**Kick-off: small six-axis robot arm for training cells**

Regional education authorities are tendering for robot cells for their vocational colleges. They want a real industrial six-axis arm, not a classroom toy, on which learners practise path programming and handling. We plan 1,500 a year. It is a mid-priced product: bids are scored on compliance first, then on price.

**Performance**
- Payload 3 kg, tool included; reach 541 mm from the base axis to the wrist centre.
- The flange must bear 90 N (3 kg at 3 g).
- Travel from base to flange: 300, 190, 230, 300, 200 and 600 degrees. Every joint reaches 450 degrees a second.
- Repeatability ±0.03 mm; life 20,000 hours.

**Fit**
- Four M8 bolts on a 150 mm square. The foot stays within 200 x 200 mm. Sockets, without their plugs, may overhang it by 80 mm at the rear.
- At most 30 kg with its tool, so that two people can lift it.
- Tool flange to ISO 9409-1-31.5-4-M5.
- Our existing controller supplies 200 V three-phase servo outputs and 24 V, and reads positions over RS-485.
- Four air lines for 4 mm tube at 6 bar, and eight signal wires, run inside the arm as far as the forearm.

**Tool**
- An air gripper, its axis 30 degrees off the flange's as the exercises require, holds a wire loop that is led along a bent wire. A collision must give a signal.

**Use**
- Indoors, bolted down in a guarded cell, IP40.
- Learners will run joints into the ends of their travel. At 50 degrees a second that must do no damage.
- A college technician must be able to change any motor with hand tools, without cutting a cable.

We have machining, sheet metal, painting and assembly in house. Regular suppliers cover castings of all kinds, forgings, plastics, rubber, extrusions, gears, springs, circuit boards and cable sets.

## Design

**What the shoulder has to hold**

The shoulder carries the worst static load. With the arm level and straight, the flange is 260 + √(335² + 20²) = 596 mm from the shoulder axis, so 3 kg asks 3 × 9.81 × 0.596 = 17.5 N m. The arm's own weight adds about 34 N m, an estimate to be confirmed by weighing. The shoulder must therefore hold about 52 N m, and by the same estimate the elbow 21, and forearm roll and wrist bend 3.3 each.

The 90 N load replaces the payload's weight and gives 54 + 34 = 88 N m for short times.

**Where the drives go**

I number the joints A1 to A6 from the base. A motor in line with the shoulder is the simplest drive. But the 400 W motor is 113 mm long and would end 48 + 12 + 113 = 173 mm from the arm's middle. At A1 and A4 it would also block the way for cables. I lay the motors beside their axes and drive A1 to A5 by toothed belts, which keeps the column's sides within 95 mm of its middle. Only A6 is driven directly, because its 30 W motor fits inside the wrist.

A one-sided arm would be lighter, but would put all tilting load on one reducer bearing. I choose forks at A2, A3 and A5. The reducer sits on the right with its belt outside. On the left is a ball bearing on a hollow trunnion, through which the cables cross. The trunnion leaves the bearing's inner ring 0.6 mm of float, so the reducer alone locates the link.

Links of 260 and 260 mm, with the shoulder 20 mm ahead of the base axis, give 20 + 260 + √(260² + 20²) = 541 mm. The roll axis lies 20 mm above A3 in the forward pose, which leaves room under it for the A4 motor. The last three axes meet in one point, which keeps the controller's arithmetic simple.

**Reducers that do not rattle**

A planetary gear with one arcminute of play moves the flange 0.17 mm at 596 mm, far over the ±0.03 mm. Strain wave units have practically no play, and come with a crossed roller bearing. A1 and A4 get hollow ones for the harness.

Lasting torque is at most motor torque × ratio (belt and reducer) × 0.7, or the reducer's limit if that is lower:

- A2: 1.27 × 80 × 0.7 = 71 N m, limited to 61, the reducer's highest mean torque, against 52 needed.
- A3: 36, set at the reducer's rated 24, against 21.
- A5: 0.16 × 70 × 0.7 = 7.8, set at 7.7, against 3.3.
- A4: set at 7.8, against 3.3.
- A6: 3.4, which holds 3 kg up to 115 mm off its axis.

Weight puts no torque on A1. A sideways 90 N at the stretched flange asks 55 N m of its 98 N m peak.

Top speeds are 529 to 800 degrees a second. The fastest motor is A3's, at 538 ÷ 6 × 80 = 7,170 rpm of 7,200. The A2 and A3 reducers see over 7,000 rpm at their inputs, too fast for grease at their size, so they run in oil, which allows 10,000. The price is lip seals, and a filler and drain in each input hub.

**Hollow links at 1,500 a year**

Base, column, upper arm, elbow, forearm and wrist are A356 aluminium, gravity die cast round sand cores. Plain sand casting would leave rougher faces on parts that are seen. High-pressure die casting needs dearer dies, and its filling would break the sand cores that form the closed boxes. Walls are mostly 4.5 to 8 mm. Bearing seats, reducer seats and threads are machined.

The covers above the base are PC-ABS mouldings, 2 or 2.5 mm thick. One forearm cover serves both sides. Hubs, trunnions and tool flange are turned from C45 steel, with pilots and bores cut in one chucking so that they run true. Motor plates are laser-cut aluminium. They carry heat into the castings, and their slots give 1.25 mm each way to tighten the belts.

**Ends of travel**

A1's lug meets a 16 mm pin of soft C45 with a polyurethane sleeve on its 12 mm neck. In a full-speed crash the pin bends and is replaced, which is cheaper than a base. At A2, A3 and A5 a steel pin runs in an arc slot between polyurethane buffers. A4 and A6 have no hard stop; the controller limits them.

**The harness on one side, belts on the other**

Motor wires, resolver pairs, four hoses and eight signal wires rise through A1, follow the left side, cross A2 and A3 through the trunnions, and pass A4 in a 17 mm bore. Anodised sleeves keep them off the spinning input shafts. An acetal bush at A1 and an acetal funnel at A4 protect them where they enter. A half turn behind the elbow takes up the roll.

A resolver board in the base answers the controller. A socket on the forearm hands air and signals to the tool. From there they run in an outside conduit, 570 mm long, which still bends too tightly at the ends of A5 and A6.

**The tool**

A bought collision sensor sits on the ISO flange. A milled wedge turns the gripper by 30 degrees. Two cone-tipped pins on the fingers hold an acetal cube, and this carries the 3 mm wire loop.

**Putting it together and taking it apart**

The build goes upward from the base:

1. A1 reducer and motor go into the base, then the column goes on.
2. The upper arm enters the column's fork. The hub follows from the right and the trunnion from the left.
3. The A4 drive is built into the elbow on the bench, and the elbow is hung in the same way.
4. Forearm, wrist, harness, covers and tool follow.

The A2, A3 and A5 motors come out to the right once the covers on both sides are off, since their plugs are reached from the left. The arm must be propped first, because the brakes come out with the motors. A prop can slip, so A2, A3 and A5 are also pinned from fork to link. Three 4 mm steel pins come with the arm. One fits the gauge holes of each joint when the upper arm is upright and forearm and wrist are level, and bears at most 21 ÷ 0.037 = 570 N there, or 570 ÷ (4 × 5) = 28 MPa on the casting. A joint that has stopped elsewhere must be held and brought there first. For this the controller releases its brake alone, while a button is held down; each brake has its own two wires. A1's comes out from below, with the arm unbolted and its bottom plate off. A4's needs the wrist, the forearm and the A4 reducer off, with the harness unplugged in the forearm and drawn back. A6's needs the tool flange and the A6 reducer off, and leaves through the wrist's tail. The A1 and A4 belts encircle the harness, so changing them also means unplugging it.

**Check against the brief**

- Payload 3 kg: met in torque on the estimated weights, 52 of 61 N m at A2 and 21 of 24 at A3. The 3 N m left at A3 let the load's centre lie 3 ÷ 29.4 = 0.10 m ahead of the flange, if weighing confirms the estimate. Stiffness of the castings is to be tested.
- Reach: met, 541 mm.
- 90 N at the flange: not shown yet, as 88 of 96 N m at A2 is too close for an estimated weight. The arm must be lightened if its own part proves to be over 96 − 54 = 42 N m; the castings are to be tested. Accelerating the whole arm at 3 g at full reach is beyond the drives, so the controller plans all moves within their peak torques.
- Travel: met for each joint alone, at 340, 220, 265, 350, 240 and 700 degrees against 300, 190, 230, 300, 200 and 600. Near the ends of A3 with A4, and of A5 with A6, the tool's fittings can touch the arm. Workspace limits keep these poses out.
- Speed: met, 529 degrees a second at the slowest joint against 450. Heat holds A4's reducer input to a mean 3,000 rpm, or 360 degrees a second. Peak torque and top speed are not available together.
- Repeatability: to be tested.
- Life: A2's outer input bearing carries 2.5 × 100 N, so (5,100 ÷ 250)³ × 10⁶ ÷ (60 × 3,000) = 47,000 h. The smaller ones of A5 last an estimated 33,000 h. The reducers are to be tested, and the harness once it is relaid. A2's reducer is rated for 44 N m, so long work near 52 shortens its life. A3's stays within its rating, but strain wave units usually last only 7,000 hours at rated torque and 2,000 rpm. At 21 N m and 3,000 rpm that makes 7,000 × (24 ÷ 21)³ × 2,000 ÷ 3,000 = 7,000 h. For 20,000 hours at 3,000 rpm the cubic mean of the torque may be ∛(7,000 × 2,000 ÷ (20,000 × 3,000)) = 0.616 of the rated one. The controller therefore holds A2 to a mean 27 N m and A3 to 14.8. A1, A5 and A6 need limits too, of 0.616 × 39 = 24, 0.616 × 5.4 = 3.3 and 0.616 × 3.7 = 2.3 N m; a load 0.10 m ahead of the flange asks 3.3 + 3 = 6.3 of A5. This costs work at full reach: with 3 kg, the stretched level arm may fill at most (27 ÷ 52)³ = 14% of A2's running, and a level forearm (14.8 ÷ 21)³ = 35% of A3's, even if the rest were free of load. Whether the colleges' work stays below that must be asked of the buyer. The harness is the weak spot and its life counts as missed, since some runs flex at about 15 mm radius where 20 is usual. At the ends of A5 and A6 the outside conduit also bends more tightly than it should. The tight runs must be relaid at 20 mm, for which trunnions and castings may have to grow, and a longer conduit has to be tried.
- Foot: met, 179 mm square of 200. Rear overhang: met, 158 − 89.5 = 68.5 mm of 80.
- Mass: met, 27.2 of 30 kg with the tool.
- Bolt pattern, flange, air and signals: met, with four 9 mm holes on a 150 mm square, four M5 on a 31.5 mm circle round a 20 mm recess, and four 4 mm hoses for 6 bar and eight wires up to the forearm. Controller connections: 200 V, 24 V and RS-485 have their sockets. That the existing controller can read the board, release single brakes and keep the limits named here must be confirmed before release.
- Gripper angle: met, 30 degrees. Collision signal: the sensor has a switch, but its tripping force is still to be set. It must lie below the 12 N at the eye that the grip withstands, and below what bends the 3 mm rod.
- IP40: to be tested. The gap under the column is 0.8 mm, as 1.5 mm would let the 1 mm test wire in.
- Running into the ends at 50 degrees a second: to be tested at A1, A2, A3 and A5. The buffers of the last three are meant for a fifth of full speed. Missed at A4 and A6, which depend on the controller. A4 needs a buffered pin, which may use some of its 50 spare degrees but must be slimmer than A1's, as the rim round the reducer is only (100 − 84) ÷ 2 = 8 mm wide. A6 turns more than once, so it needs a dragged stop ring. Room has to be found for both. A full-speed crash at A2 or A3 brings the castings together about 3 degrees past the range, and the arm then needs an overhaul.
- Motor change: no cable is cut. Met at A1, A2, A3 and A5, though the A3 power plug is reached with pliers. To be tested with a technician at A4 and A6, where reducers must come off.
- Price: not costed.

The model still lacks the three pins that hold the joints, the 20 mm harness runs, the longer conduit and the stops at A4 and A6, and I hold back the arm's release until they are made.

design.py (build123d, millimetres) builds the pieces and their assembly, and ends with product, the parts list, where each made piece names the folder of its shop programs. Its other words: bodies: what moves as one, the first standing still; joins: how the copies of a body hold; order: each copy with the way it comes from, and how far; show: about six seconds of the product at work; stands: false if it is held, hung or bolted down; mounted: what a wall, door or bench holds; yearly: how many are made in a year; spec: the ratings, loads, sizes and flows of such a product; tools: tool points with their payload; harnesses: wires and cables with their ends, holds and runs, cut to length. Part 1 of 4:

FILE: design.py
"""Six-axis industrial arm, 3 kg, 541 mm reach, with the gripper of a training cell.

Each link has its own frame: x forward, y to the robot's left, z up. Belts run on the right, cables on the left.
"""
import math
from functools import cache
from types import SimpleNamespace as Sizes

from build123d import *


# ---------------------------------------------------------------- axes
SHOULDER_X, SHOULDER_Z = 20, 345
ARM_LENGTH, ELBOW_OFFSET, FOREARM_LENGTH, FLANGE_X = 260, 20, 260, 75
POSE = dict(A1=40, A2=-77, A3=143, A4=32, A5=-63, A6=5)
RANGE = dict(A1=(-170, 170), A2=(-170, 50), A3=(-110, 155), A4=(-175, 175), A5=(-120, 120), A6=(-350, 350))
SPEED = dict(A1=530, A2=529, A3=538, A4=600, A5=600, A6=800)

# ---------------------------------------------------------------- outer shapes
WALL, TRUNK_WALL, COVER_WALL = 5, 7.5, 2.5
SEAM_GAP, RUN_GAP = 0.5, 0.5
CROWN_EDGE, END_EDGE = 8, 5  # radii on the covers
FLOOR_BLEND = 1.5  # radius inside a column cover, between its floor and its wall
DRAFT, SHUT_OFF = math.tan(math.radians(1.5)), math.tan(math.radians(3))  # the second where a mould's halves shut on each other

# Column. Crown rows: z, back, front, half width, fullness behind and in front.
COLUMN_Z, COLUMN_LAND, COLUMN_SEAM = 189, 48, 54
COLUMN_CROWN = [(180, -91, 92, 91.5, 2, 2), (205, -94, 92, 92.5, 2.2, 2), (230, -96, 92, 94, 2.8, 2.1), (260, -97, 94, 95, 3.1, 2.3),
                (300, -97, 102, 95, 3.1, 2.7), (350, -97, 114, 93, 3, 3.2), (405, -97, 120, 89, 3, 3.4)]
# Side outlines: x, z, how far the cover's wall leans in, y of its shoulder, how far the casting swells at its middle.
COLUMN_SIDE = [(0, 150, 2, 82, 2), (75, 158, 2, 82, 2), (91, 190, 14, 82, 17), (74, 214, 14, 82, 17), (57, 242, 13, 82, 10), (47, 270, 13, 82, 4),
               (49, 296, 11, 82, 3), (62, 321, 9, 82, 3), (70, 347, 6, 82, 2), (63, 371, 4, 82, 2), (45, 389, 3, 81, 2), (18, 395, 2, 81, 2),
               (-14, 387, 3, 81, 2), (-35, 366, 3, 81, 2), (-49, 339, 3, 81, 2), (-60, 309, 3, 81, 6), (-71, 278, 5, 81, 11), (-84, 242, 10, 81, 11),
               (-92, 200, 14, 82, 9), (-76, 158, 2, 82, 2)]
# Fork gap: x, z of the deck, and how far it rises into the cheeks.
COLUMN_GAP = [(0, 440, 0), (-110, 400, 0), (-140, 310, 0), (-105, 274, 6), (-68, 281, 7), (-34, 284, 5), (0, 279, 7), (28, 272, 3), (50, 259, 2), (80, 234, 1), (125, 240, 0), (130, 380, 0)]
LUG = [(80, 212, 10), (96, 210, 8.5), (110, 204, 7), (117, 198, 6)]  # A1 stop lug: x, top, half width
SKIRT_BLEND, LUG_BLEND = 12, 5  # radii where the skirt meets the chest, and round the lug's root

# Upper arm, about A2.
ARM_LAND, ARM_SEAM = 42, 47
ARM_SIDE = [(27, 86, 5, 82, 2), (21, 130, 2, 83, 2), (22, 180, 2, 83, 2), (33, 224, 2, 81, 2), (45, 260, 2, 80, 2), (39, 283, 2, 80, 2), (22, 299, 2, 79, 2),
            (0, 305, 2, 78, 2), (-24, 299, 2, 78, 2), (-42, 277, 2, 78, 2), (-58, 240, 2, 80, 2), (-71, 194, 2, 82, 2), (-76, 149, 2, 82, 2), (-74, 108, 3, 82, 2)]
ARM_BARREL = [(-68, 72, 2), (-60, 36, 3), (-52, 0, 3), (-44, -26, 3), (-26, -45, 3), (0, -52, 3), (26, -45, 3), (45, -26, 3), (52, 0, 3), (47, 29, 3), (36, 58, 2)]  # x, z, edge radius
ARM_COVER_SIDE = [(-15, 18, 2, 82), (28, 28, 3, 82), (35, 58, 5, 82)] + ARM_SIDE + [(-68, 72, 5, 82), (-55, 34, 3, 82)]
ARM_COVER_END = ((-70, 79), (27, 83), 23)  # the cover's lower edge, and the slope of its end wall
ARM_CHANNEL = [(-40, 58), (0, 54), (30, 45), (60, 30), (90, 20), (130, 15), (180, 15), (220, 20)]  # z, x of its floor
ARM_CHANNEL_HALF, ARM_CHANNEL_FLANK = 13, (12, 28)  # half of its floor; rise and width of a flank
# The fork's floor and the elbow's belly lie clear of each other for the whole stroke of the A3 buffers
ARM_GAP = [(0, 350, 0), (-100, 300, 0), (-130, 190, 0), (-100, 146, 14), (-66, 155.5, 16.5), (-32, 168.5, 16.5), (-13, 174.5, 17.5), (2, 161, 15), (19, 139, 12), (38, 112, 8), (80, 130, 0), (90, 290, 0)]

# Elbow housing, about A3. Rows: x, bottom, top, half width, fullness below and above.
ROLL_SEAM_X, ELBOW_BARREL_R, ELBOW_CAP_X = 122, 49, -47.5
HOOD_X, HOOD_R = -11, 49.3  # the cap's seam over the top, and round the barrel
CAP_LAND = Sizes(low=-22, high=44, half=30.8, full=2.4, top=12)  # outline of the blunt edge on its lower rim, which takes the gate underneath
ZERO_PAD = Sizes(x=108, half=9, top=70.8, hole=113)  # the flat on which the A4 gauge stands
ELBOW_ROWS = [(-58, 2, 18, 8, 2, 2), (-55, -12, 32, 21, 2.1, 2.1), (-48, -23, 45, 31, 2.4, 2.4), (-36, -33, 57, 37, 2.8, 2.6), (-17, -41, 65, 40, 3.2, 2.7), (10, -44, 70, 40.5, 3.5, 2.8),
              (42, -44, 71.5, 41, 3.5, 2.7), (70, -41, 71, 41, 3.1, 2.6), (96, -33, 70.5, 44, 2.8, 2.3), (121.5, -30, 70, 50, 2, 2)]

# Forearm, about the wrist centre. Rows: x, half height, half width before the sides are cut, fullness.
FOREARM_LAND, FOREARM_SEAM, FOREARM_FACE = 39, 46.5, 58
FOREARM_ROWS = [(-152, 50, 48, 2), (-137.5, 50, 50, 2), (-122, 49, 57, 2.2), (-103, 47, 68, 2.5), (-78, 44, 75, 2.7), (-50, 42, 78, 2.8), (-22, 40, 78, 2.8), (0, 38.5, 78, 2.8)]
FOREARM_ROOT_X, FOREARM_WALL, FOREARM_COVER_WALL = -60, 4.5, 2
FOREARM_GATE_X = -136  # the flat on a cover's rear tip that takes the gate, behind the elbow's rim
ZERO_NOTCH = Sizes(d=3, r=50.5, length=2)  # in the top of its rim
FOREARM_GAP = [(FOREARM_ROOT_X, 26), (-64, 33), (-94, 62), (60, 62)]  # x, z of its upper half

# Wrist body.
WRIST_R, NOSE_X, TAIL_X = 37, 48, -44
WRIST_CONE = [(0, TAIL_X), (27, TAIL_X), (31, -39), (33, 0), (35, 28), (38.5, NOSE_X - 1), (38, NOSE_X), (0, NOSE_X)]  # radius, x

BASE_R, BASE_TOP, FOOT, FOOT_HEIGHT, FOOT_CORNER, FOOT_BOLTS = 89, 188.2, 179, 16, 14, 150  # its top leaves 0.8 under the column, which keeps a 1 mm wire out
FOOT_SEAT = (18, 2)  # spot face under each M8 mounting bolt and its washer: diameter, depth of cut
BOX_X, BOX_HALF, BOX_Z, BOX_RIM = -128, 57, (20, 150), 10  # connector box
BASE_WALL, BOTTOM_D, BOTTOM_T, BOTTOM_RECESS, BOTTOM_PCD, SHEET = 8, 172, 3, 5.5, 158, 1.5
PANEL_T = 2
SIDE_COVER_TURN, SIDE_COVER_ANGLE, SIDE_COVER_Z, SIDE_SCREW_ANGLE, SIDE_SCREW_Z = 5, 50, (62, 187.7), 40, (70, 179)
SIDE_HOLE, SIDE_COVER_PLAY = 5, 0.4
SIDE_WINDOW = (96, 80, 6, 120)  # width, height, x, z
# The A1 stop is a pin of soft C45 that is renewed after a crash. It yields at its root under 330 N m, with 12 kN on the column's lug, and takes
# the 145 J of arm, load and drive at full speed by bending 25 degrees, within 8 degrees of A1. Heights are above the foot
A1_STOP = Sizes(x=-108, d=16, neck=12, buffer=17, root=162, top=202, seat=26, boss=34, floor=133, screw=146)

# ---------------------------------------------------------------- bought units
PITCH = {2.5: 0.45, 3: 0.5, 4: 0.7, 5: 0.8, 6: 1, 8: 1.25, 12: 1, 16: 1.5, 24: 1.5}
TAP_DRILL = {2.5: 2.05, 3: 2.55, 4: 3.3, 5: 4.2, 6: 5, 8: 6.8}
CLEARANCE = {2.5: 2.9, 3: 3.4, 4: 4.5, 5: 5.5, 8: 9}
CAP_HEAD = {2.5: (4.5, 2), 3: (5.5, 2.5), 4: (7, 3), 5: (8.5, 4)}  # ISO 4762: head, key
NUT_M4, LOCK_WASHER, RING_LUG = 3.2, 0.5, 0.8  # heights on the earth stud
FIT, PRESS = 0.03, 0.02  # what comes off a pilot that slides into its bore, and off an N7 bearing seat
JOURNAL_PRESS, CLOSE_FIT = 0.004, 0.01  # a ground k5 journal; an h6 pilot, in an H6 seat, that centres a wave generator
KEY = {8: (2, 8, 1.2), 10: (3, 8, 1.8), 12: (4, 8, 2.5), 14: (5, 16, 3)}  # DIN 6885 A, by the shaft: side, length, depth of the keyseat
KEY_PRESS, SHAFT_FLAT = 0.012, 0.5

# A reducer's torques are its rated one, the highest mean and the repeated peak; rpm is the limit of its input in that lubricant.
HOLLOW_25 = Sizes(size=25, ratio=50, od=115, flange=9, pcd=102, n=12, m=4, body=90, depth=27.5, out_z=21, in_z=-33.5, bore=29, shaft=35, out_d=76, out_pcd=48, in_d=42, in_pcd=35.5,
                  seat=38, torques=(39, 55, 98), rpm=5600, bath="grease", grams=(1428, 420, 200))
HOLLOW_17 = Sizes(size=17, ratio=50, od=84, flange=7, pcd=74, n=12, m=3, body=64, depth=28.5, out_z=20, in_z=-35.5, bore=19, shaft=24, out_d=54, out_pcd=40, in_d=32, in_pcd=25.5,
                  seat=30, torques=(16, 26, 34), rpm=7300, bath="grease", grams=(680, 200, 120))  # seat: of the cable sleeve, in the driven link
OUTPUT_PILOT = 2
LABYRINTH = Sizes(fins=3, pitch=2, width=0.8, height=2, gap=0.2)  # seals the input of A4's reducer without touching it
HAT_20 = Sizes(size=20, ratio=80, kind="high-torque hat", od=90, length=28.5, pcd=82, n=12, screw=25, out_d=70, out_pcd=62, pilot=54, bore=12, oring=70,
               torques=(44, 61, 96), rpm=10000, bath="oil", grams=(450, 300, 110))
FLAT_20 = Sizes(size=20, ratio=80, kind="flat hat", od=90, length=19, pcd=82, n=12, screw=16, out_d=70, out_pcd=62, pilot=54, bore=12, oring=70,
                torques=(24, 33, 51), rpm=10000, bath="oil", grams=(270, 180, 90))
FLAT_14 = Sizes(size=14, ratio=50, kind="flat hat", od=72, length=17.5, pcd=64, n=8, screw=16, out_d=53, out_pcd=46, pilot=39, bore=6, oring=53,
                torques=(3.7, 4.8, 12), rpm=8500, bath="grease", grams=(170, 125, 40))
WRIST_14 = Sizes(size=14, ratio=80, kind="flat hat", od=70, length=17.5, pcd=62, n=8, screw=16, out_d=49, out_pcd=43, pilot=37, bore=6, oring=53,
                 torques=(5.4, 7.7, 19), rpm=8500, bath="grease", grams=(190, 100, 40))
CORD, PILOT_CORD, PILOT_GROOVE = 1.5, 1, (0.75, -1.8, 1.3)  # O-rings under a reducer's brim and on its pilot; that groove's depth, z and width
HAT_STEP, WAVE_Z = 3, (-14, -9, -3.5)  # the outer ring's step back from the output face; the wave generator's hub end, disc and face
# An end screw and an ISO 7093 washer clamp each wave generator to a shoulder: M5 with 5 kN against A2's 96 N of thrust, M3 with 1.5 kN.
# The shoulder's friction, 3.4 and 0.5 N m, is more than the peak torque, so the key or flat does not work in its play.
END_SCREW, END_SCREW_LENGTH, END_THREAD, END_GAP = {12: 5, 6: 3}, 8, 9, 0.2  # by the bore; the shaft ends END_GAP inside the hub
LARGE_WASHER = {3: (3.2, 9, 0.8), 5: (5.3, 15, 1)}
A6_WAVE_RECESS, SPANNER_HOLES = (10, 2.5), (3, 20)  # for the screw's head: diameter, depth; for the pin spanner that holds the cam: diameter, spacing

# The motors have their frame size's pilot and bolt circle, and are ordered with a short keyed shaft, a tapped flange and a winding for 7200 rpm.
MOTOR_400 = Sizes(watts=400, torque=1.27, amps=3.4, side=60, corner=5, length=113, brake=28, cap=20, cap_d=42, pilot=50, pcd=70, m=4, shaft=14, out=23, grams=(930, 400, 130, 240))
MOTOR_200 = Sizes(watts=200, torque=0.64, amps=1.8, side=60, corner=5, length=95, brake=28, cap=20, cap_d=42, pilot=50, pcd=70, m=4, shaft=14, out=23, grams=(580, 400, 130, 170))
MOTOR_100 = Sizes(watts=100, torque=0.32, amps=1, side=40, corner=4, length=94, brake=26, cap=16, cap_d=24, pilot=30, pcd=46, m=3, shaft=8, out=15, grams=(330, 170, 45, 90))
MOTOR_50 = Sizes(watts=50, torque=0.16, amps=0.6, side=40, corner=4, length=82, brake=26, cap=16, cap_d=24, pilot=30, pcd=46, m=3, shaft=8, out=16.2, grams=(240, 170, 45, 60))
MOTOR_30 = Sizes(watts=30, torque=0.095, amps=0.5, side=28, corner=3, length=76, brake=22, cap=16, cap_d=23, pilot=20, pcd=30, m=2.5, shaft=8, out=17.3, grams=(115, 70, 35, 30))  # flying leads; a stepped, tapped shaft with a flat
POWER_PLUG, RESOLVER_PLUG = "Micro-Fit 2x3", "JST GH 9"  # both latch; the first is rated 600 V
SOCKET = {POWER_PLUG: (10.4, 7.3, 13), RESOLVER_PLUG: (13, 4.6, 7)}
USER_PLUG, USER_HEADER = "JST PHD 2x4", (10.2, 5.4, 10)  # behind the user socket
SOCKET_PITCH, CAP_EDGE = 7, 2  # between a motor's power and resolver sockets; the chamfer of its cap

BELT_PITCH, BELT_BACK, BELT_LAND, GROOVE_D, GROOVE_DEPTH = 3, 0.8, 0.38, 2.1, 1.3  # HTD 3M
BELT_TOOTH = [(-1, 0), (-0.45, 1.1), (0.45, 1.1), (1, 0)]


def belt_drive(driver, driven, teeth, width, plane):
    """Pitch radii and centre distance of an HTD 3M drive; plane is the belt's middle above the motor's face."""
    r1, r2, centres = driver * BELT_PITCH / math.tau, driven * BELT_PITCH / math.tau, teeth
    for _ in range(30):
        lean = math.asin((r1 - r2) / centres)
        centres = (teeth * BELT_PITCH - r1 * (math.pi + 2 * lean) - r2 * (math.pi - 2 * lean)) / (2 * math.cos(lean))
    return Sizes(driver=driver, driven=driven, teeth=teeth, width=width, plane=plane, r1=r1, r2=r2, centres=centres, lean=lean)


# At peak torque the belts pull 105, 90, 48, 45 and 25 N, and each is set to a tenth more on its shafts.
BELT = dict(A1=belt_drive(35, 56, 78, 9, 15.5), A2=belt_drive(40, 40, 117, 9, 17), A3=belt_drive(40, 40, 133, 9, 17), A4=belt_drive(27, 38, 55, 6, 10), A5=belt_drive(32, 28, 88, 6, 12.2))
BELT_WAY = dict(A1=180, A2=62, A3=79, A4=98, A5=4)  # degrees from the motor toward its axis

# ---------------------------------------------------------------- joints
# A fork joint is measured outward from the inner face of each cheek. A2 and A3 share the large one.
# The input bearings are pressed on their shaft only; their outer rings slide into the hub, so that the balls keep their play.
# The outer input bearing takes 2.5 times the belt's load: at a mean 3000 rpm, the 6001 of A2 lasts 47,000 h and the 696 of A5 33,000 h.
LARGE = Sizes(unit=HAT_20, cheek=12, hub_seat=12, hub_flange=(70, 3), hub_nose=(34, 23.3), bearing=(12, 28, 8), bearing_z=0, spacer=2, seat_play=0.01, lip=22, collar=15, clip=(11.5, 1, 16.5),
              pulley_seat=(10, 24, 34), support=(40, 52, 7), neck=43, passage=33, flange=(68, 3), pcd=53, m=4)
SMALL = Sizes(unit=WRIST_14, cheek=7.5, hub_seat=5, hub_flange=(51.5, 2.5), hub_nose=(20, 8.2), bearing=(6, 15, 5), bearing_z=-2.6, spacer=0, seat_play=0.02, lip=12.5, collar=7.5, clip=(5.7, 0.7, 7.9),
              pulley_seat=(5, 8.7, 15.7), support=(25, 37, 7), neck=28, passage=20, flange=(47, 2.5), pcd=36, m=3)
SUPPORT_Z, SUPPORT_FLOAT = -8.5, 0.6  # the support bearing's seat; its inner ring floats on the trunnion, since the reducer locates the link
# A stop pin runs in an arc slot and meets a polyurethane buffer of 70 Shore D at each end, which takes the drive's peak torque (with 17, 22 and 19 MPa)
# or an overrun at a fifth of full speed. In a faster crash the castings of A2 and A3 meet 3 degrees past the range, so the pin's seat bears
# 5 kN at most and no axis runs on into its harness; the robot is then overhauled.
# Radius and angle of the pin; its tip, shank and head; width and depth of the slot; width, length and height of a buffer, and the core that the largest needs.
STOP = dict(A2=Sizes(r=38, angle=180, d=14, shank=20, head=(22, 1), slot=15.5, depth=14.5, buffer=(13, 18, 13), core=(8, 2, 8.5)),
            A3=Sizes(r=36, angle=180, d=10, shank=10, head=(12, 1.6), slot=11, depth=8.5, buffer=(9, 16, 7)),
            A5=Sizes(r=26, angle=215, d=6, shank=6, head=(11, 1.6), slot=7, depth=8.5, buffer=(5.5, 12, 7)))
STOP_SPARE, BUFFER_PLAY = 0.5, 0.2  # degrees from the end of the range to the buffer; the glue behind it
# Mastering: at these readings a gauge pin passes through the left cheek of A2, A3 and A5 into the link, and a two-pin gauge bridges the seam of A1, A4 and A6.
MASTERING = dict(A1=0, A2=-90, A3=90, A4=60, A5=0, A6=0)
GAUGE_PIN, SEAM_GAUGE, A1_GAUGE_ANGLE = (4, 5), (3, 4), 160  # H7 holes: diameter, depth
SEAL_WIDTH, BORE_CLIP, SPACER_D = 4, (29.4, 1.2, 24.5), (12.1, 16)
OIL_PCD, OIL_WAY, OIL_SEAL = 48, 2.5, (4.2, 8, 1)  # filler and drain in the hubs of A2 and A3, which come out past pulley and belt; their copper rings
COLUMN_PAD, ARM_PAD, PAD_GAP = COLUMN_LAND + LARGE.cheek, ARM_LAND + LARGE.cheek, 0.9
A1_SEAT_Z, A1_RING, A1_MOTOR_Z, COLUMN_FLOOR = 175, 10, 121, 7
MOTOR_POST, MOTOR_POST_FLATS, BRACKET_POST = A1_SEAT_Z - A1_RING - A1_MOTOR_Z - 4, 12, 50
A4_SEAT_X, A4_RING, A4_MOTOR_X, FOREARM_FLOOR = 106, 8, 56.5, 6
A4_POST, A4_PAD, TAP_WAY = (-15, 8, 10), (56, 6.5, -6), (5, 28)  # bottom, top and thickness beside the motor; diameter, y and z of the two faced circles; diameter, depth
BELT_HATCH = Sizes(x=(61, 98), z=-23, screws=[(92, 11.5), (92, -11.5)])  # across the elbow's belly: the A4 belt is pulled, measured and clamped here
HOOD_SILL = 4  # the elbow housing is open under its cap from this height up
A6_SEAT_X, A6_MOTOR_X, A6_MOTOR_SEAT = 46, 40, (30.4, 8)  # the seat's side and corner radius
PLATE_T, WRIST_PLATE_T, SLOT_PLAY = 4, 2.5, 2.5
SLOT_WASHER = {3: (3.2, 7, 0.5), 4: (4.3, 12, 1.6)}  # ISO 7089 and DIN 7349; they bridge the slots of the motor plates
PLATE_EARS = dict(A1=[(-3.5, 38), (-3.5, -38), (-27.5, 54), (-27.5, -54)], A2=[(36, 0), (-36, 0), (0, 38)], A3=[(36, 0), (-36, 0), (0, 38)], A4=[(-24.5, -8.4), (24, -3)], A5=[(-26, -8), (-12, 26), (12, 26)])
# The motor plates are aluminium, and lie broadly on the castings to carry off the motors' heat.
PLATE_OUTLINE = dict(A1=[(30, -28), (30, 28), (-21, 62), (-35, 62), (-35, 46), (-30, 32), (-30, -32), (-35, -46), (-35, -62), (-21, -62)],
                     A2=[(27.5, -30), (41, -14), (41, 3), (24, 45), (-24, 45), (-41, 3), (-41, -14), (-27.5, -30)],
                     A4=[(18, -20), (27.7, -5.5), (27.7, 3), (20, 20), (-20, 20), (-29.5, 7), (-29.5, -13), (-20, -20)],
                     A5=[(21, -21), (21, 31), (-32, 31), (-32, -21)])
PLATE_CORNER = 5
A5_PLATE_RECESS = (57, 55, -92.5, -1)  # length, height, x, z
DECK_PLUG, DECK_PLUG_Z, DECK_TILT, ROOT_PLUG, TAIL_PLUG = 58, 278, 11, 47, 38
PLUG_HEAD, PLUG_SKIRT, PLUG_LIP, PLUG_BEAD = 1, 4.6, 2.8, (0.7, 3.1)  # the casting's lip; the bead's height, and its depth below the head
SLEEVE_FLANGE = dict(A1=(55.5, 3), A4=(46.5, 2))  # diameter, thickness
BUSH = Sizes(bore=22, seat=25.5, press=0.1, length=13, lip=32, flare=4.5)  # acetal, in the lower mouth of the A1 sleeve
COLUMN_WINDOW, ARM_WINDOW, FOREARM_WINDOW = (108, 62, -15, 239), (64, 63, -26, 121.5), (50, 52, -93, 1)  # cable side: length, height, x, z
COLUMN_SCREWS = [(24.5, 298, 35), (-30, 328, 35), (60, 208, 10), (-60, 204, 10)]  # x, z, length
ARM_SCREWS = [(25, 229, 30), (14, 93, 10), (-62, 90, 10), (-46, 232, 35)]
FOREARM_SCREWS = [(-78, 33, 12), (-78, -33, 12), (29, 0, 12)]
CAP_SCREWS, HOOD_SCREW, CAP_SEAT = [(21, -3), (-21, -3)], (24, 52), 2  # y, z; the plastic under the heads
COVER_GRIP, RECESS_D, BOSS_D = 7, 9, 7
BRACKET = Sizes(t=2.5, holes=26, foot=8, finger=10, reach=26, tie=18)
TIE_HOOK = Sizes(post=28, tip=8, y=0, z=56, d=6, tie=16)  # cast under the elbow's roof
# An acetal funnel leads the harness into the turning A4 sleeve, whose rim it covers; its apron holds the hoses off the motor.
GUIDE = Sizes(x=0, length=54.5, mouth=(-1, 23.5), throat=(0, ELBOW_OFFSET), bore=(25, 16.4), outside=(29.4, 21), socket=(19, 4), lip=1.5, ear=(-12, 47), ear_width=9, ear_t=2.5,
              apron=Sizes(reach=(-20, 36), y=(-16, 20), z=8.5, t=2.2))
TIE_BAR = Sizes(x=-19.5, y=22.5, d=5)  # cast across the wrist body
BOARD = Sizes(length=70, width=90, t=1.6, holes=(62, 82), x=-28, lift=10, sockets=[(x, y) for y in (37, -37) for x in (16, 0, -16)])
PANEL = Sizes(motors=(0, 116), data=(-24, 76), user=(24, 76), earth=(0, 76), air=[(y, 46) for y in (-30, -10, 10, 30)], cutout=(66, 35), hood_holes=(83, 32))  # y, z
INSERT = Sizes(body=(50, 33), ears=(64, 34), holes=(57, 27))  # of the motor connector
EARTH_LUG = Sizes(x=-116, y=-40, z=88, side=14, t=BASE_WALL)  # cast in the connector box
# The user connector on the forearm has four air ways round eight contacts. The faces of its two inserts lie at rear and front, from the flange's seat.
OUTLET = (-106, 27, 43)
USER = Sizes(side=32, corner=4, t=3, holes=25, body=26, rear=-6, face=9, front=15, air=(9, 12), shell=28, room=24, neck=(22, 37), top=45, conduit=16.6)
USER_FLAT = USER.side + 1  # milled under the flange, and open to the left
M12_POLES = dict(user=(8, 5.5, 0.9), data=(4, 5, 1.1))  # IEC 61076-2-101: count, circle, hole. They are coded A and B, so that neither takes the other's plug.
M8_SOCKET = Sizes(d=8, height=8, bore=6, flats=10, nut=2)  # IEC 61076-2-104

# ISO 9409-1-31.5-4-M5
ISO_PCD, ISO_PILOT, ISO_RECESS, ISO_PIN = 31.5, 40, (20, 4), (5, 6)
FLANGE_DISC = (54, 4)

# ---------------------------------------------------------------- tooling, about the flange face
SENSOR_D, SENSOR_LENGTH, TOOL_ANGLE, GRIPPER_AT = 50, 24, 30, (43, -3)
GRIPPER = Sizes(length=40, width=34, height=60, edge=4, jaw=42, jaw_end=34, opening=3.2, reserve=0.8, holes=(24, 16))  # a jaw's stroke to each side of where it grips
GRIPPER_PLATE, GRIPPER_SCREW = (29.5, 17, 11, 14), (27, -14.5)  # on its right side: the nameplate's field (x, z, length, height), and a screw (x, z)
SENSOR_SCREW = (17, 42)  # the head of the screw that sets the sensor's switch: x, degrees from the top toward the right
PINION = Sizes(d=7, x=33, width=4, rack=6)  # between the racks on the jaws' feet: pitch circle, middle, face, and how far a rack reaches past it
ADAPTER_HEIGHT, ADAPTER_SCREWS = 46, [(0, 17), (0, -17)]
ADAPTER_HEEL = 10  # its long side runs on with the gripper's, past the ends of the tapped holes
# A finger, from its jaw's face and the gripper's middle. The cube's back lies on the shoulders of both, and is drawn onto them by the cone pins:
# 70 N of grip keep it square against 1.7 N m, or 12 N at the eye.
FINGER = Sizes(width=16, low=6, shoulder=10.5, inside=22, t=3, length=29, knee=13, heel=4, high=35, corner=0.5, screws=(17, 29), seat=5)
HOLDER = Sizes(t=2.5, width=18, root=0, inside=13.5, length=16, holes=(4, 4), at=(34, -18), turn=83, tie=(22, -8), lean=50, finger=(10, 16, 8))  # finger: width, length behind and past the tie
CUBE, CUBE_EDGE, CUBE_STEP, DIMPLE, ROD_CONE = 25, 1.2, (2, 1), (8, 2.5), 7  # the step round the front face: width, depth
CUBE_X = GRIPPER.jaw + FINGER.shoulder + CUBE / 2
ROD_D, ROD_LENGTH, ROD_GRIP, ROD_SCREW_X, EYE_NECK, EYE = 3, 121, 15, 7, (6, 70), (12, 300)  # bends: radius, degrees


# ---------------------------------------------------------------- places and machined features
def frame(origin, z, x):
    return Plane(origin, x_dir=x, z_dir=z).location


def right(x, y, z):
    """On the belt side, looking outward."""
    return frame((x, -y, z), (0, -1, 0), (1, 0, 0))


def left(x, y, z):
    """On the cable side, looking outward."""
    return frame((x, y, z), (0, 1, 0), (1, 0, 0))


def ahead(x, y=0, z=0):
    return frame((x, y, z), (1, 0, 0), (0, 1, 0))


def astern(x, y=0, z=0):
    return frame((x, y, z), (-1, 0, 0), (0, -1, 0))


def up(z):
    return Pos(0, 0, z)


FLIP = Rot(180, 0, 0)


def polar(r, angle):
    return r * math.cos(math.radians(angle)), r * math.sin(math.radians(angle))


def circle(at, pcd, count):
    return [at * Pos(*polar(pcd / 2, 360 * (k + 0.5) / count)) for k in range(count)]


def grid(at, across, along):
    return [at * Pos(i * across / 2, j * along / 2) for i, j in ((1, 1), (-1, 1), (-1, -1), (1, -1))]


def seat(at, d, depth, floor=None, fit=True):
    """A bore below the face at; floor is the diameter of the opening in its floor (None: it goes through). Fits are H7, with a lead-in."""
    return Sizes(kind="seat", places=[at], d=d, depth=depth, floor=floor, fit=fit)


def tapped(places, m, depth, through=False):
    return Sizes(kind="tapped", places=places, d=m, drill=TAP_DRILL[m], depth=depth, through=through)


def drilled(places, d, depth, through=True, reamed=False, sunk=None, cone=None, tip=0.36):
    """sunk: a counterbore's diameter and depth; cone: a countersink's diameter; tip: the drill's point, in radii."""
    return Sizes(kind="drilled", places=places, d=d, depth=depth, through=through, reamed=reamed, sunk=sunk, cone=cone, tip=tip)


def stop_chord(s):
    """The angle from the middle of a slot's round end to the pin, when this touches the buffer."""
    return 2 * math.degrees(math.asin((s.buffer[1] + BUFFER_PLAY + (s.d - s.slot) / 2) / (2 * s.r)))


def stop_arc(name):
    """Start and sweep of the slot in which the stop pin of an axis runs between its two buffers."""
    s = STOP[name]
    low, high = (s.angle + a - MASTERING[name] for a in RANGE[name])
    past = STOP_SPARE + stop_chord(s)
    return -high - past, high - low + 2 * past


def stop_slot(at, name):
    s, (start, sweep) = STOP[name], stop_arc(name)
    return Sizes(kind="arc", places=[at], r=s.r, d=s.slot, depth=s.depth, start=start, sweep=sweep)


def gauge_spot(name):
    """The mastering hole of a fork joint lies in the web between the ends of its stop slot."""
    start, sweep = stop_arc(name)
    return Pos(*polar(STOP[name].r + 1, start + sweep / 2 + 180))


def seam_gauge(axis, angle, radius):
    """A radial mastering hole beside a turning seam."""
    return drilled([axis * Rot(0, 0, angle) * ahead(radius)], *SEAM_GAUGE, through=False, reamed=True, tip=0.58)


def motor_place(axis, name):
    return axis * Pos(*polar(-BELT[name].centres, BELT_WAY[name]))


def ears(name, at):
    return [at * Pos(*p) for p in PLATE_EARS[name]]


A1_SEAT = up(A1_SEAT_Z)
A1_OUTPUT = A1_SEAT * up(HOLLOW_25.out_z)
A4_SEAT = ahead(A4_SEAT_X, 0, ELBOW_OFFSET)
FOREARM_REAR_X, A4_OUTPUT_X = ROLL_SEAM_X + RUN_GAP - FOREARM_LENGTH, A4_SEAT_X + HOLLOW_17.out_z - FOREARM_LENGTH
A4_OUTPUT = ahead(A4_OUTPUT_X)
A6_OUTPUT_X = A6_SEAT_X + FLAT_14.length
FORK = dict(A2=(SHOULDER_X, COLUMN_LAND, SHOULDER_Z), A3=(0, ARM_LAND, ARM_LENGTH), A5=(0, FOREARM_LAND, 0))
MOTOR_AT = dict(A1=motor_place(up(A1_MOTOR_Z), "A1"), A2=motor_place(right(*FORK["A2"]) * up(LARGE.cheek), "A2"), A3=motor_place(right(*FORK["A3"]) * up(LARGE.cheek), "A3"),
                A4=motor_place(ahead(A4_MOTOR_X, 0, ELBOW_OFFSET), "A4"), A5=motor_place(right(*FORK["A5"]), "A5"), A6=ahead(A6_MOTOR_X))
BRACKET_AT = dict(base=Pos(-72, 0, BOTTOM_RECESS + BRACKET_POST) * Rot(0, 0, -90), column=left(2, COLUMN_PAD, 282), arm=left(-16, ARM_PAD, 164),
                  forearm=left(-123, FOREARM_SEAM, 0) * Rot(0, 0, -90), leads=left(-30, FOREARM_SEAM, 0) * Rot(0, 0, 90))
DECK_PLUG_AT = Pos(0, 0, DECK_PLUG_Z) * Rot(0, DECK_TILT, 0)
OUTLET_AT = Pos(OUTLET)
PANEL_AT = astern(BOX_X, 0, sum(BOX_Z) / 2)
EARTH_LUG_AT = astern(EARTH_LUG.x, EARTH_LUG.y, EARTH_LUG.z)
PANEL_SCREWS = (2 * BOX_HALF - BOX_RIM - 4, BOX_Z[1] - BOX_Z[0] - BOX_RIM - 4)
BOTTOM_SCREWS = [polar(BOTTOM_PCD / 2, a) for a in (80, 135, 225, 280)]
SIDE_SCREWS = [Rot(0, 0, SIDE_COVER_TURN + a - 90) * ahead(BASE_R - SHEET, 0, z) for a in (-SIDE_SCREW_ANGLE, SIDE_SCREW_ANGLE) for z in SIDE_SCREW_Z]
GRIPPER_PLACE = Pos(*GRIPPER_AT) * Rot(0, 0, TOOL_ANGLE)


def stop_place(joint, name):
    return left(*FORK[name]) * Pos(*polar(STOP[name].r, -STOP[name].angle), joint.cheek)


def fork_features(joint, name):
    """What a fork's two cheeks get: the input hub on the right, the trunnion and stop pin on the left."""
    belt, cable = right(*FORK[name]) * up(joint.hub_seat), left(*FORK[name]) * up(joint.cheek)
    return {f"{name} hub seat": seat(belt, joint.unit.pilot, joint.hub_seat),
            f"{name} reducer screws": drilled(circle(belt, joint.unit.out_pcd, joint.unit.n), CLEARANCE[3], joint.hub_seat),
            f"{name} trunnion seat": seat(cable, joint.neck, joint.cheek),
            f"{name} trunnion screws": tapped(circle(cable, joint.pcd, 4), joint.m, joint.cheek - RUN_GAP, through=True),
            f"{name} stop pin": drilled([stop_place(joint, name)], STOP[name].shank, joint.cheek - RUN_GAP, reamed=True, sunk=STOP[name].head),
            f"{name} gauge hole": drilled([cable * gauge_spot(name)], GAUGE_PIN[0], joint.cheek - RUN_GAP, reamed=True)}


def barrel_features(joint, unit, name, half):
    """What the link inside a fork gets: the reducer's pocket on the right, the support bearing and stop slot on the left."""
    land = FORK[name][1]
    return {f"{name} reducer pocket": seat(right(0, half, 0), unit.od, half - land + unit.length, floor=0),
            f"{name} reducer threads": tapped(circle(right(0, land - unit.length, 0), unit.pcd, unit.n), 3, 6.3 if unit is HAT_20 else 9),
            f"{name} bearing seat": seat(left(0, half, 0), joint.support[1] - PRESS, half - land - SUPPORT_Z, floor=joint.support[1] - 5),
            f"{name} stop slot": stop_slot(left(0, land, 0), name),
            f"{name} gauge hole": drilled([left(0, half, 0) * gauge_spot(name)], *GAUGE_PIN, through=False, reamed=True)}


def cover_threads(screws, pad, depth):
    return {f"{side.__name__} cover screws": tapped([side(x, pad, z) for x, z, _ in screws], 3, depth) for side in (right, left)}


def bracket_holes(at):
    return [at * Pos(s * BRACKET.holes / 2, 0) for s in (1, -1)]


BASE_FEATURES = {
    "A1 flange recess": seat(up(BASE_TOP), 126, BASE_TOP - A1_SEAT_Z, floor=HOLLOW_25.body, fit=False),
    "A1 reducer seat": seat(A1_SEAT, HOLLOW_25.body, A1_RING),
    "A1 reducer threads": tapped(circle(A1_SEAT, HOLLOW_25.pcd, HOLLOW_25.n), 4, A1_RING, through=True),
    "A1 motor posts": tapped(ears("A1", MOTOR_AT["A1"] * up(A1_SEAT_Z - A1_MOTOR_Z)), 4, A1_RING, through=True),
    "A1 stop pin": drilled([Pos(A1_STOP.x, 0, A1_STOP.root)], A1_STOP.d, A1_STOP.seat, through=False, reamed=True, tip=0),
    "A1 stop screw": tapped([astern(BOX_X, 0, A1_STOP.screw)], 4, A1_STOP.x - A1_STOP.d / 2 - BOX_X, through=True),
    "bottom plate recess": seat(FLIP, BOTTOM_D + 1, BOTTOM_RECESS, floor=BOTTOM_PCD - 14, fit=False),
    "bottom plate screws": tapped([Pos(*p, BOTTOM_RECESS) * FLIP for p in BOTTOM_SCREWS], 4, 8),
    "mounting bolts": drilled(grid(FLIP, FOOT_BOLTS, FOOT_BOLTS), CLEARANCE[8], FOOT_HEIGHT + 1),
    "bolt seats": drilled(grid(up(FOOT_HEIGHT + 1), FOOT_BOLTS, FOOT_BOLTS), *FOOT_SEAT, through=False, tip=0),
    "locating pins": drilled([Pos(s * 57, s * 80) * FLIP for s in (1, -1)], 6, FOOT_HEIGHT + 1, reamed=True),
    "connector plate screws": tapped(grid(PANEL_AT, *PANEL_SCREWS), 4, 7.5),
    "earth screw": tapped([EARTH_LUG_AT], 4, EARTH_LUG.t, through=True),
    "A1 gauge hole": seam_gauge(up(BASE_TOP - 6), A1_GAUGE_ANGLE, BASE_R),
    "side cover screws": tapped(SIDE_SCREWS, 4, 8, through=True)}
COLUMN_FEATURES = {
    **fork_features(LARGE, "A2"), **cover_threads(COLUMN_SCREWS, COLUMN_PAD, 8),
    "A2 motor plate screws": tapped(ears("A2", MOTOR_AT["A2"]), 4, 7.5),
    "cable bracket screws": tapped(bracket_holes(BRACKET_AT["column"]), 3, 6.5),
    "A1 reducer recess": seat(up(COLUMN_Z) * FLIP, HOLLOW_25.body + 3, A1_SEAT_Z + HOLLOW_25.out_z - OUTPUT_PILOT - COLUMN_Z, floor=HOLLOW_25.out_d, fit=False),
    "A1 output pilot": seat(A1_OUTPUT * FLIP * up(OUTPUT_PILOT), HOLLOW_25.out_d, OUTPUT_PILOT, floor=HOLLOW_25.seat),
    "A1 gauge hole": seam_gauge(up(COLUMN_Z + 5), A1_GAUGE_ANGLE, 93.1),
    "A1 sleeve seat": seat(A1_OUTPUT * FLIP, HOLLOW_25.seat, COLUMN_FLOOR),
    "A1 output screws": drilled(circle(A1_OUTPUT * FLIP, HOLLOW_25.out_pcd, HOLLOW_25.n), CLEARANCE[4], COLUMN_FLOOR)}
ARM_FEATURES = {
    **barrel_features(LARGE, HAT_20, "A2", ARM_SEAM), **fork_features(LARGE, "A3"), **cover_threads(ARM_SCREWS, ARM_PAD, 8),
    "A3 motor plate screws": tapped(ears("A3", MOTOR_AT["A3"]), 4, 7.5),
    "cable bracket screws": tapped(bracket_holes(BRACKET_AT["arm"]), 3, 6.5)}
ELBOW_FEATURES = {
    **barrel_features(LARGE, FLAT_20, "A3", ARM_LAND - RUN_GAP),
    "A4 flange seat": seat(ahead(ROLL_SEAM_X - RUN_GAP, 0, ELBOW_OFFSET), HOLLOW_17.od, ROLL_SEAM_X - RUN_GAP - A4_SEAT_X, floor=HOLLOW_17.body + 3),
    "A4 reducer opening": seat(A4_SEAT, HOLLOW_17.body + 3, A4_RING, fit=False),
    "A4 reducer threads": tapped(circle(A4_SEAT, HOLLOW_17.pcd, HOLLOW_17.n), 3, A4_RING, through=True),
    "A4 motor plate screws": tapped(ears("A4", MOTOR_AT["A4"]), 3, 6.5),
    "A4 tap ways": drilled(ears("A4", MOTOR_AT["A4"] * up(ROLL_SEAM_X - RUN_GAP - A4_MOTOR_X)), *TAP_WAY),  # drill and tap reach those threads through these
    "A4 gauge hole": seam_gauge(ahead(ZERO_PAD.hole, 0, ELBOW_OFFSET), 90, ZERO_PAD.top - ELBOW_OFFSET),
    "cap screws": tapped([astern(ELBOW_CAP_X, *p) for p in CAP_SCREWS], 3, 5),
    "hood screw": tapped([astern(HOOD_X, *HOOD_SCREW)], 3, 5),
    "guide screw": tapped([astern(GUIDE.x + GUIDE.ear_t, *GUIDE.ear)], 3, 6.5),
    "hatch screws": tapped([Pos(*p, BELT_HATCH.z) * FLIP for p in BELT_HATCH.screws], 3, WALL, through=True)}
FOREARM_FEATURES = {
    "A5 hub recess": seat(right(0, FOREARM_SEAM, 0), SMALL.hub_flange[0] + 0.5, SMALL.hub_flange[1], floor=WRIST_14.pilot, fit=False),
    **fork_features(SMALL, "A5"), **cover_threads(FOREARM_SCREWS, FOREARM_SEAM, 8),
    "A5 motor plate screws": tapped(ears("A5", MOTOR_AT["A5"]), 3, 7),
    "cable bracket screws": tapped(bracket_holes(BRACKET_AT["forearm"]), 3, 6.5),
    "lead bracket screws": tapped(bracket_holes(BRACKET_AT["leads"]), 3, SMALL.cheek - RUN_GAP, through=True),
    "tie relief": seat(BRACKET_AT["leads"] * Pos(0, BRACKET.tie), 18, 2.5, floor=0, fit=False),
    "A4 reducer recess": seat(astern(FOREARM_REAR_X), HOLLOW_17.body + 3, A4_OUTPUT_X - OUTPUT_PILOT - FOREARM_REAR_X, floor=HOLLOW_17.out_d, fit=False),
    "A4 output pilot": seat(astern(A4_OUTPUT_X - OUTPUT_PILOT), HOLLOW_17.out_d, OUTPUT_PILOT, floor=HOLLOW_17.seat),
    "A4 gauge hole": seam_gauge(ahead(FOREARM_REAR_X + 5.5), 90 - MASTERING["A4"], 52),
    "A4 sleeve seat": seat(astern(A4_OUTPUT_X), HOLLOW_17.seat, FOREARM_FLOOR),
    "A4 output screws": drilled(circle(astern(A4_OUTPUT_X), HOLLOW_17.out_pcd, HOLLOW_17.n), CLEARANCE[3], FOREARM_FLOOR),
    "user socket": seat(OUTLET_AT, USER.body + 0.5, 1 - USER.rear, floor=18, fit=False),
    "user socket screws": tapped(grid(OUTLET_AT, USER.holes, USER.holes), 3, 7.5)}
WRIST_FEATURES = {
    **barrel_features(SMALL, WRIST_14, "A5", FOREARM_LAND - RUN_GAP),
    "A6 reducer seat": seat(ahead(NOSE_X), FLAT_14.od, NOSE_X - A6_SEAT_X, floor=MOTOR_30.pilot),
    "A6 motor pilot": seat(ahead(A6_SEAT_X), MOTOR_30.pilot, A6_SEAT_X - A6_MOTOR_X),
    "A6 reducer threads": tapped(circle(ahead(A6_SEAT_X), FLAT_14.pcd, FLAT_14.n), 3, 6.5),
    "A6 gauge hole": seam_gauge(ahead(NOSE_X - 7), -90, 37.4),
    "A6 motor screws": drilled(circle(ahead(A6_SEAT_X), MOTOR_30.pcd, 4), CLEARANCE[2.5], A6_SEAT_X - A6_MOTOR_X, sunk=(5, 3))}


# ---------------------------------------------------------------- sculpted bodies
def each(value, count):
    return value if isinstance(value, list) else [value] * count


def loop(outline, y, inset=0):
    """A closed curve through a counter-clockwise (x, z) outline, at y and set in by inset: one number, or one for each point."""
    points = [Vector(p[0], 0, p[1]) for p in outline]
    steps = [(b - a).length for a, b in zip(points, points[1:] + points[:1])]
    moved = []
    for k, (p, at, by) in enumerate(zip(points, each(y, len(points)), each(inset, len(points)))):
        way = ((p - points[k - 1]).normalized() * steps[k] + (points[(k + 1) % len(points)] - p).normalized() * steps[k - 1]).normalized()
        moved.append(p + Vector(-way.Z * by, at, way.X * by))
    return Wire([Edge.make_spline(moved, periodic=True, parameters=[sum(steps[:k]) for k in range(len(steps) + 1)])])


def oval(plane, low, high, half, full_low, full_high, middle):
    """A closed section on a plane, from low to high along its x and widest at middle. Fullness 2 is an ellipse, 4 nearly square."""
    points = []
    for k in range(24):
        c, s = math.sin(k * math.pi / 12), -math.cos(k * math.pi / 12)
        reach, n = (high - middle, full_high) if c > 0 else (middle - low, full_low)
        r = (abs(c) ** n + abs(s) ** n) ** (-1 / n)
        points.append(plane.from_local_coords((middle + reach * r * c, half * r * s)))
    return Wire([Edge.make_spline(points, periodic=True, parameters=list(range(25)))])


def skin(*bands):
    """A solid from bands of closed curves: each band is one smooth face, and the first and last curves are flat."""
    faces = [f for band in bands for f in Shell.make_loft(band).faces()]
    return Solid(Shell([Face(bands[0][0]), *faces, Face(bands[-1][-1])])).fix()


def slab(x=(-500, 500), y=(-500, 500), z=(-500, 500)):
    return Solid.make_box(x[1] - x[0], y[1] - y[0], z[1] - z[0], Plane((x[0], y[0], z[0])))


def rod(d, start, end, d_end=None):
    """A cylinder or cone between two points."""
    way = Vector(end) - Vector(start)
    plane = Plane(start, z_dir=way)
    return Solid.make_cone(d / 2, d_end / 2, way.length, plane) if d_end else Solid.make_cylinder(d / 2, way.length, plane)


def one(shape):
    """The main solid that a cut leaves."""
    return max(shape.solids(), key=lambda s: s.volume)


def bevelled(side, seam, wall=0):
    """A left cover's side wall, rounded shoulder and bevel, running out past its crown. With a wall: the room inside."""
    top, blend = 97, 2.5
    lean, shoulder = [p[2] + wall for p in side], [p[3] - 0.4 * wall for p in side]
    slope = [p[2] / (p[3] - seam) for p in side]
    rim = loop(side, seam + SEAM_GAP - bool(wall), wall)
    below = loop(side, [y - blend for y in shoulder], [a - blend * s for a, s in zip(lean, slope)])
    ridge = loop(side, [y - 0.07 * blend for y in shoulder], [a + blend * (0.7 - s) / 4 for a, s in zip(lean, slope)])
    above = loop(side, [y + 0.7 * blend for y in shoulder], [a + 0.7 * blend for a in lean])
    return skin([rim, below], [below, ridge, above], [above, loop(side, top, [a + top - y for a, y in zip(lean, shoulder)])])


def rounded_crown(body, wall):
    top = max(body.faces(), key=lambda f: f.center().Y)
    return body.fillet(CROWN_EDGE - wall, [e for e in top.edges() if e.bounding_box().size.Z > 20 and e.bounding_box().size.Y > 1])


def fork_gap(outline, land, blend, wall=0):
    """The room between two cheeks, whose floor sweeps up into them."""
    half = land + RUN_GAP + wall
    port, starboard = ([loop(outline, s * (half - back * blend), [part * p[2] - wall for p in outline]) for back, part in ((0, 1), (0.35, 0.35), (1, 0))] for s in (1, -1))
    return skin(starboard, [starboard[-1], port[-1]], port[::-1])


@cache
def column_crown(wall=0):
    return Solid.make_loft([oval(Plane.XY.offset(z), back + wall, front - wall, half - wall, m, n, 0) for z, back, front, half, m, n in COLUMN_CROWN])


def column_trunk(wall=0):
    half = COLUMN_LAND + 2 if wall else COLUMN_SEAM
    return one(skin([loop(COLUMN_SIDE, -half, wall), loop(COLUMN_SIDE, 0, [wall - p[4] for p in COLUMN_SIDE]), loop(COLUMN_SIDE, half, wall)]) & column_crown(wall))


def column_cover_floor(inset):
    return Plane((0, COLUMN_SEAM, COLUMN_Z + inset), z_dir=(0, -DRAFT, 1))


@cache
def column_cover_form(wall=0):
    return rounded_crown(one(one(bevelled(COLUMN_SIDE, COLUMN_SEAM, wall) & column_crown(wall)).split(column_cover_floor(wall))), wall)

def stop_lug():
    sections = [Wire.make_polygon([(x, -half - 2, COLUMN_Z - 5), (x, half + 2, COLUMN_Z - 5), (x, half - 2, top), (x, 2 - half, top)]) for x, top, half in LUG]
    return Solid.make_loft([s.fillet_2d(3, s.vertices().sort_by(Axis.Z)[2:]) for s in sections])


@cache
def column_skirt():
    """The column's outside, with the crease over its skirt rounded and the stop lug blended in."""
    trunk = column_trunk()
    trunk = trunk.fillet(SKIRT_BLEND, [e for e in trunk.edges() if (b := e.bounding_box()).size.Y > 20 and b.min.X > 60 and b.min.Z > COLUMN_Z + 6])
    body = one(trunk.fuse(stop_lug()) & slab(z=(COLUMN_Z - 4.5, 500)))
    return body.fillet(LUG_BLEND, [e for e in body.edges() if (b := e.bounding_box()).min.X > 85 and b.max.X < 94 and max(b.max.Y, -b.min.Y) < 15 and COLUMN_Z < b.max.Z < LUG[0][1] + 1])


def arm_trunk(wall=0):
    outline = ARM_SIDE[7:] + ARM_BARREL + ARM_SIDE[:7]
    if wall:
        return skin([loop(outline, y, wall - swell) for y, swell in ((-ARM_LAND, 0), (0, 2), (ARM_LAND, 0))])
    edge = [p[2] if p in ARM_BARREL else 0.3 for p in outline]
    port, starboard = ([loop(outline, s * ARM_SEAM, edge), loop(outline, s * (ARM_SEAM - 1), [0.35 * r for r in edge]), loop(outline, s * (ARM_SEAM - 3))] for s in (1, -1))
    return skin(starboard, [starboard[-1], loop(outline, 0, -2), port[-1]], port[::-1])


def arm_channel(wall=0):
    """The channel in the arm's front that clears the column's lug, and the folded forearm at any roll."""
    half, (rise, flank) = ARM_CHANNEL_HALF + wall / 2, ARM_CHANNEL_FLANK
    sections = [Wire.make_polygon([(x - wall, -half, z), (x - wall + rise, -half - flank, z), (x - wall + rise, half + flank, z), (x - wall, half, z)]) for z, x in ARM_CHANNEL]
    return Solid.make_loft([s.fillet_2d(8, s.vertices().sort_by(Axis.X)[:2]) for s in sections])


def arm_cover_end(inset=0):
    (x0, z0), (x1, z1), slope = ARM_COVER_END
    return Plane((x1, ARM_SEAM, z1), z_dir=((z0 - z1) / (x1 - x0), -math.tan(math.radians(slope)), 1)).offset(inset)


@cache
def arm_cover_form(wall=0):
    crown = Solid.make_loft([oval(Plane.XY.offset(z), x - 130, x + 130, y - wall, 2, 2, x) for z, x, y in ((10, -22, 91), (165, -25, 95), (320, 2, 86))])
    body = rounded_crown(one(one(bevelled(ARM_COVER_SIDE, ARM_SEAM, wall) & crown).split(arm_cover_end(wall))), wall)
    end = body.faces().filter_by(GeomType.PLANE).sort_by(Axis.Z)[0]
    return body.fillet(END_EDGE - wall, [e for e in end.edges() if e.bounding_box().max.Y > ARM_SEAM + 3])


@cache
def elbow_form(wall=0, stock=0):
    sections = []
    for k, (x, low, high, half, m, n) in enumerate(ELBOW_ROWS):
        a, b = ELBOW_ROWS[max(k - 1, 0)], ELBOW_ROWS[min(k + 1, len(ELBOW_ROWS) - 1)]
        slope = math.atan2(b[2] - a[2], b[0] - a[0])
        thin = wall * math.cos(slope)
        plane = Plane((x + wall * max(math.sin(slope), 0), 0, 0), x_dir=(0, 0, 1), z_dir=(1, 0, 0))
        sections.append(oval(plane, low + thin, high - thin, half - thin, m, n, (low + high) / 2))
    return skin(sections, [sections[-1], Pos(stock, 0) * sections[-1]]) if stock else Solid.make_loft(sections)


def forearm_side(y, wall=0):
    """The upper half of the forearm's outline at y, from the nose backward."""
    top = [(x, (high - wall) * (1 - (abs(y) / (half - wall)) ** n) ** (1 / n)) for x, high, half, n in FOREARM_ROWS[::-1]]
    return [(top[0][1] * math.cos(math.radians(a)), top[0][1] * math.sin(math.radians(a))) for a in (0, 30, 60)] + top


def forearm_trunk(wall=0, stock=0):
    curves = []
    for part in (-1, -0.88, -0.68, -0.37, 0, 0.37, 0.68, 0.88, 1):
        y = part * (FOREARM_SEAM - wall)
        top = forearm_side(y, wall)
        points = [(-168, 0)] + [(x, -z) for x, z in top[:0:-1]] + top
        curves.append(Wire([Edge.make_spline([Vector(x, y, z) for x, z in points], periodic=True, parameters=list(range(len(points) + 1)))]))
    return skin([Pos(0, -stock) * curves[0], curves[0]], curves, [curves[-1], Pos(0, stock) * curves[-1]]) if stock else skin(curves)


@cache
def forearm_cover_form(wall=0):
    top = forearm_side(FOREARM_SEAM)[:-2] + [(-133, 18)]
    outline = [(-137, 0)] + [(x, -z) for x, z in top[:0:-1]] + top
    face = FOREARM_FACE - wall
    edge = [loop(outline, face - drop, [inset + 0.75 * wall + 3 * (x < -130) for x, z in outline]) for drop, inset in ((1.5, 3.6), (0.4, 4.5), (0, 5.8))]
    return skin([loop(outline, FOREARM_SEAM - bool(wall), 0.9 * wall), edge[0]], edge)


def wrist_form(stock=0):
    half = FOREARM_LAND - RUN_GAP + stock
    barrel = Wire.make_polygon([(0, -half, 0), (WRIST_R - stock * DRAFT, -half, 0), (WRIST_R + (half - stock) * DRAFT, 0, 0), (WRIST_R - stock * DRAFT, half, 0), (0, half, 0)])
    return one(Solid.revolve(Face(barrel), 360, Axis.Y).fuse(Solid.revolve(Face(Wire.make_polygon([(x + stock * (x == NOSE_X), 0, -r) for r, x in WRIST_CONE])), 360, Axis.X)))


# ---------------------------------------------------------------- features
def section(points):
    """Half of a turned section, from (radius, z) points."""
    with BuildSketch(Plane.XZ) as half:
        with BuildLine():
            Polyline(*points, close=True)
        make_face()
    return half.sketch


def spun(points):
    return Solid.revolve(section(points).face(), 360, Axis.Z)


def window(at, length, height, radius, low, high):
    """A rounded opening along the z of a place."""
    outline = Wire.make_rect(length, height)
    return at * up(low) * Solid.extrude(Face(outline.fillet_2d(radius, outline.vertices())), (0, 0, high - low))


def tap_drill_depth(f):
    return f.depth + 2 * PITCH[f.d]


def removed(f):
    """What one machined feature takes away, below z = 0."""
    r, z = f.d / 2, -f.depth
    if f.kind == "arc":
        with BuildSketch() as slot:
            SlotArc(Edge.make_three_point_arc(*(polar(f.r, f.start + k * f.sweep / 2) for k in range(3))), f.d)
        return Solid.extrude(slot.face(), (0, 0, z))
    if f.kind == "seat":
        z -= 0.6 * (f.floor is None)
        mouth = [(r + 0.6, 0.1), (r, -0.5)] if f.fit else [(r, 0.1)]
        return spun([(0, 0.1), *mouth, (r, z), (0, z)])
    if f.kind == "tapped" and not f.through:
        core = f.drill / 2
        return spun([(0, 0.1), (r, 0.1), (r, z), (core, z), (core, -tap_drill_depth(f)), (0, -tap_drill_depth(f) - 0.36 * core)])
    z -= 0.6 * f.through
    mouth = [(r, 0.1)]
    if f.kind == "drilled" and f.sunk:
        mouth = [(f.sunk[0] / 2, 0.1), (f.sunk[0] / 2, -f.sunk[1]), (r, -f.sunk[1])]
    if f.kind == "drilled" and f.cone:
        mouth = [(f.cone / 2 + 0.1, 0.1), (r, r - f.cone / 2)]
    return spun([(0, 0.1), *mouth, (r, z), (0, z if f.through else z - f.tip * r)])


def machine(features):
    """Cuts a table of seats, slots and holes from the part that is being built."""
    add([place * cut for f in features.values() for cut in [removed(f)] for place in f.places], mode=Mode.SUBTRACT)


def both_sides(shape):
    return [shape, shape.mirror(Plane.XZ)]


def land(joint, name, stock=0):
    """The raised ring inside the right cheek on which the reducer bears."""
    return right(*FORK[name]) * rod(joint.unit.out_d, (0, 0, -stock), (0, 0, 2))


def motor_window(name, motor, reach):
    return window(MOTOR_AT[name], motor.side + 2, motor.side + 4, 6, -16, reach)


def plug_hole(at, d, depth, mouth):
    """A cored opening with a lip for the plug's bead; mouth is its outline above the face."""
    r, behind = d / 2, d / 2 + PLUG_BEAD[0] + 0.1
    return at * spun([(0, -depth), (r, -depth), (behind, -PLUG_SKIRT), (behind, -PLUG_LIP), (r, -PLUG_LIP), *[(r + out, z) for out, z in mouth], (0, mouth[-1][1])])


def cable_window(size, pad, reach):
    length, height, x, z = size
    return window(left(x, pad, z), length, height, 12, -16, reach)


# ---------------------------------------------------------------- castings
# Each has an outside, to which the foundry adds stock, and a cored room, whose openings run out by reach.
def drafted(x0, x1, z0, z1, half, radius):
    """A block with draft to both sides of the parting."""
    rings = [Plane.XZ.offset(y) * Pos((x0 + x1) / 2, (z0 + z1) / 2) * Wire.make_rect(x1 - x0 - 2 * abs(y) * DRAFT, z1 - z0 - 2 * abs(y) * DRAFT) for y in (-half, 0, half)]
    return Solid.make_loft([w.fillet_2d(radius, w.vertices()) for w in rings], ruled=True)


def base_outside(stock=0):
    with BuildPart() as base:
        with BuildSketch(Plane.XY.offset(-6)):
            RectangleRounded(FOOT + 1, FOOT, FOOT_CORNER)
        extrude(amount=FOOT_HEIGHT + 12)
        add(drafted(-FOOT / 2, FOOT / 2, -12, FOOT_HEIGHT + 2, FOOT / 2 + 1, 3), mode=Mode.INTERSECT)
        add(rod(2 * BASE_R, (0, 0, -6), (0, 0, BASE_TOP + 6)).rotate(Axis.Z, 180))
        add(drafted(BOX_X - 12, -40, BOX_Z[0] - 2, BOX_Z[1] + 2, BOX_HALF + 1, 3))
        add(drafted(1 - FOOT / 2, -45, FOOT_HEIGHT - 8, BOX_Z[0] + 8, BOX_HALF, 3))  # web under the box
        add(drafted(A1_STOP.x - A1_STOP.boss / 2, -80, BOX_Z[1] - 4, A1_STOP.root, A1_STOP.boss / 2, 3))  # boss of the A1 stop
        add(slab(x=(BOX_X - stock, FOOT), z=(-stock, BASE_TOP + stock)), mode=Mode.INTERSECT)
        with BuildSketch(Plane.XY.offset(SIDE_COVER_Z[0] - 1).rotated((0, 0, SIDE_COVER_TURN))):  # bed of the side cover
            Polygon((0, 0), polar(2 * BASE_R, -90 - SIDE_COVER_ANGLE), polar(2 * BASE_R, SIDE_COVER_ANGLE - 90), align=None)
            Circle(BASE_R + 2, mode=Mode.INTERSECT)
            Circle(BASE_R - SHEET, mode=Mode.SUBTRACT)
        extrude(amount=BASE_TOP, mode=Mode.SUBTRACT)
    return base.solid()
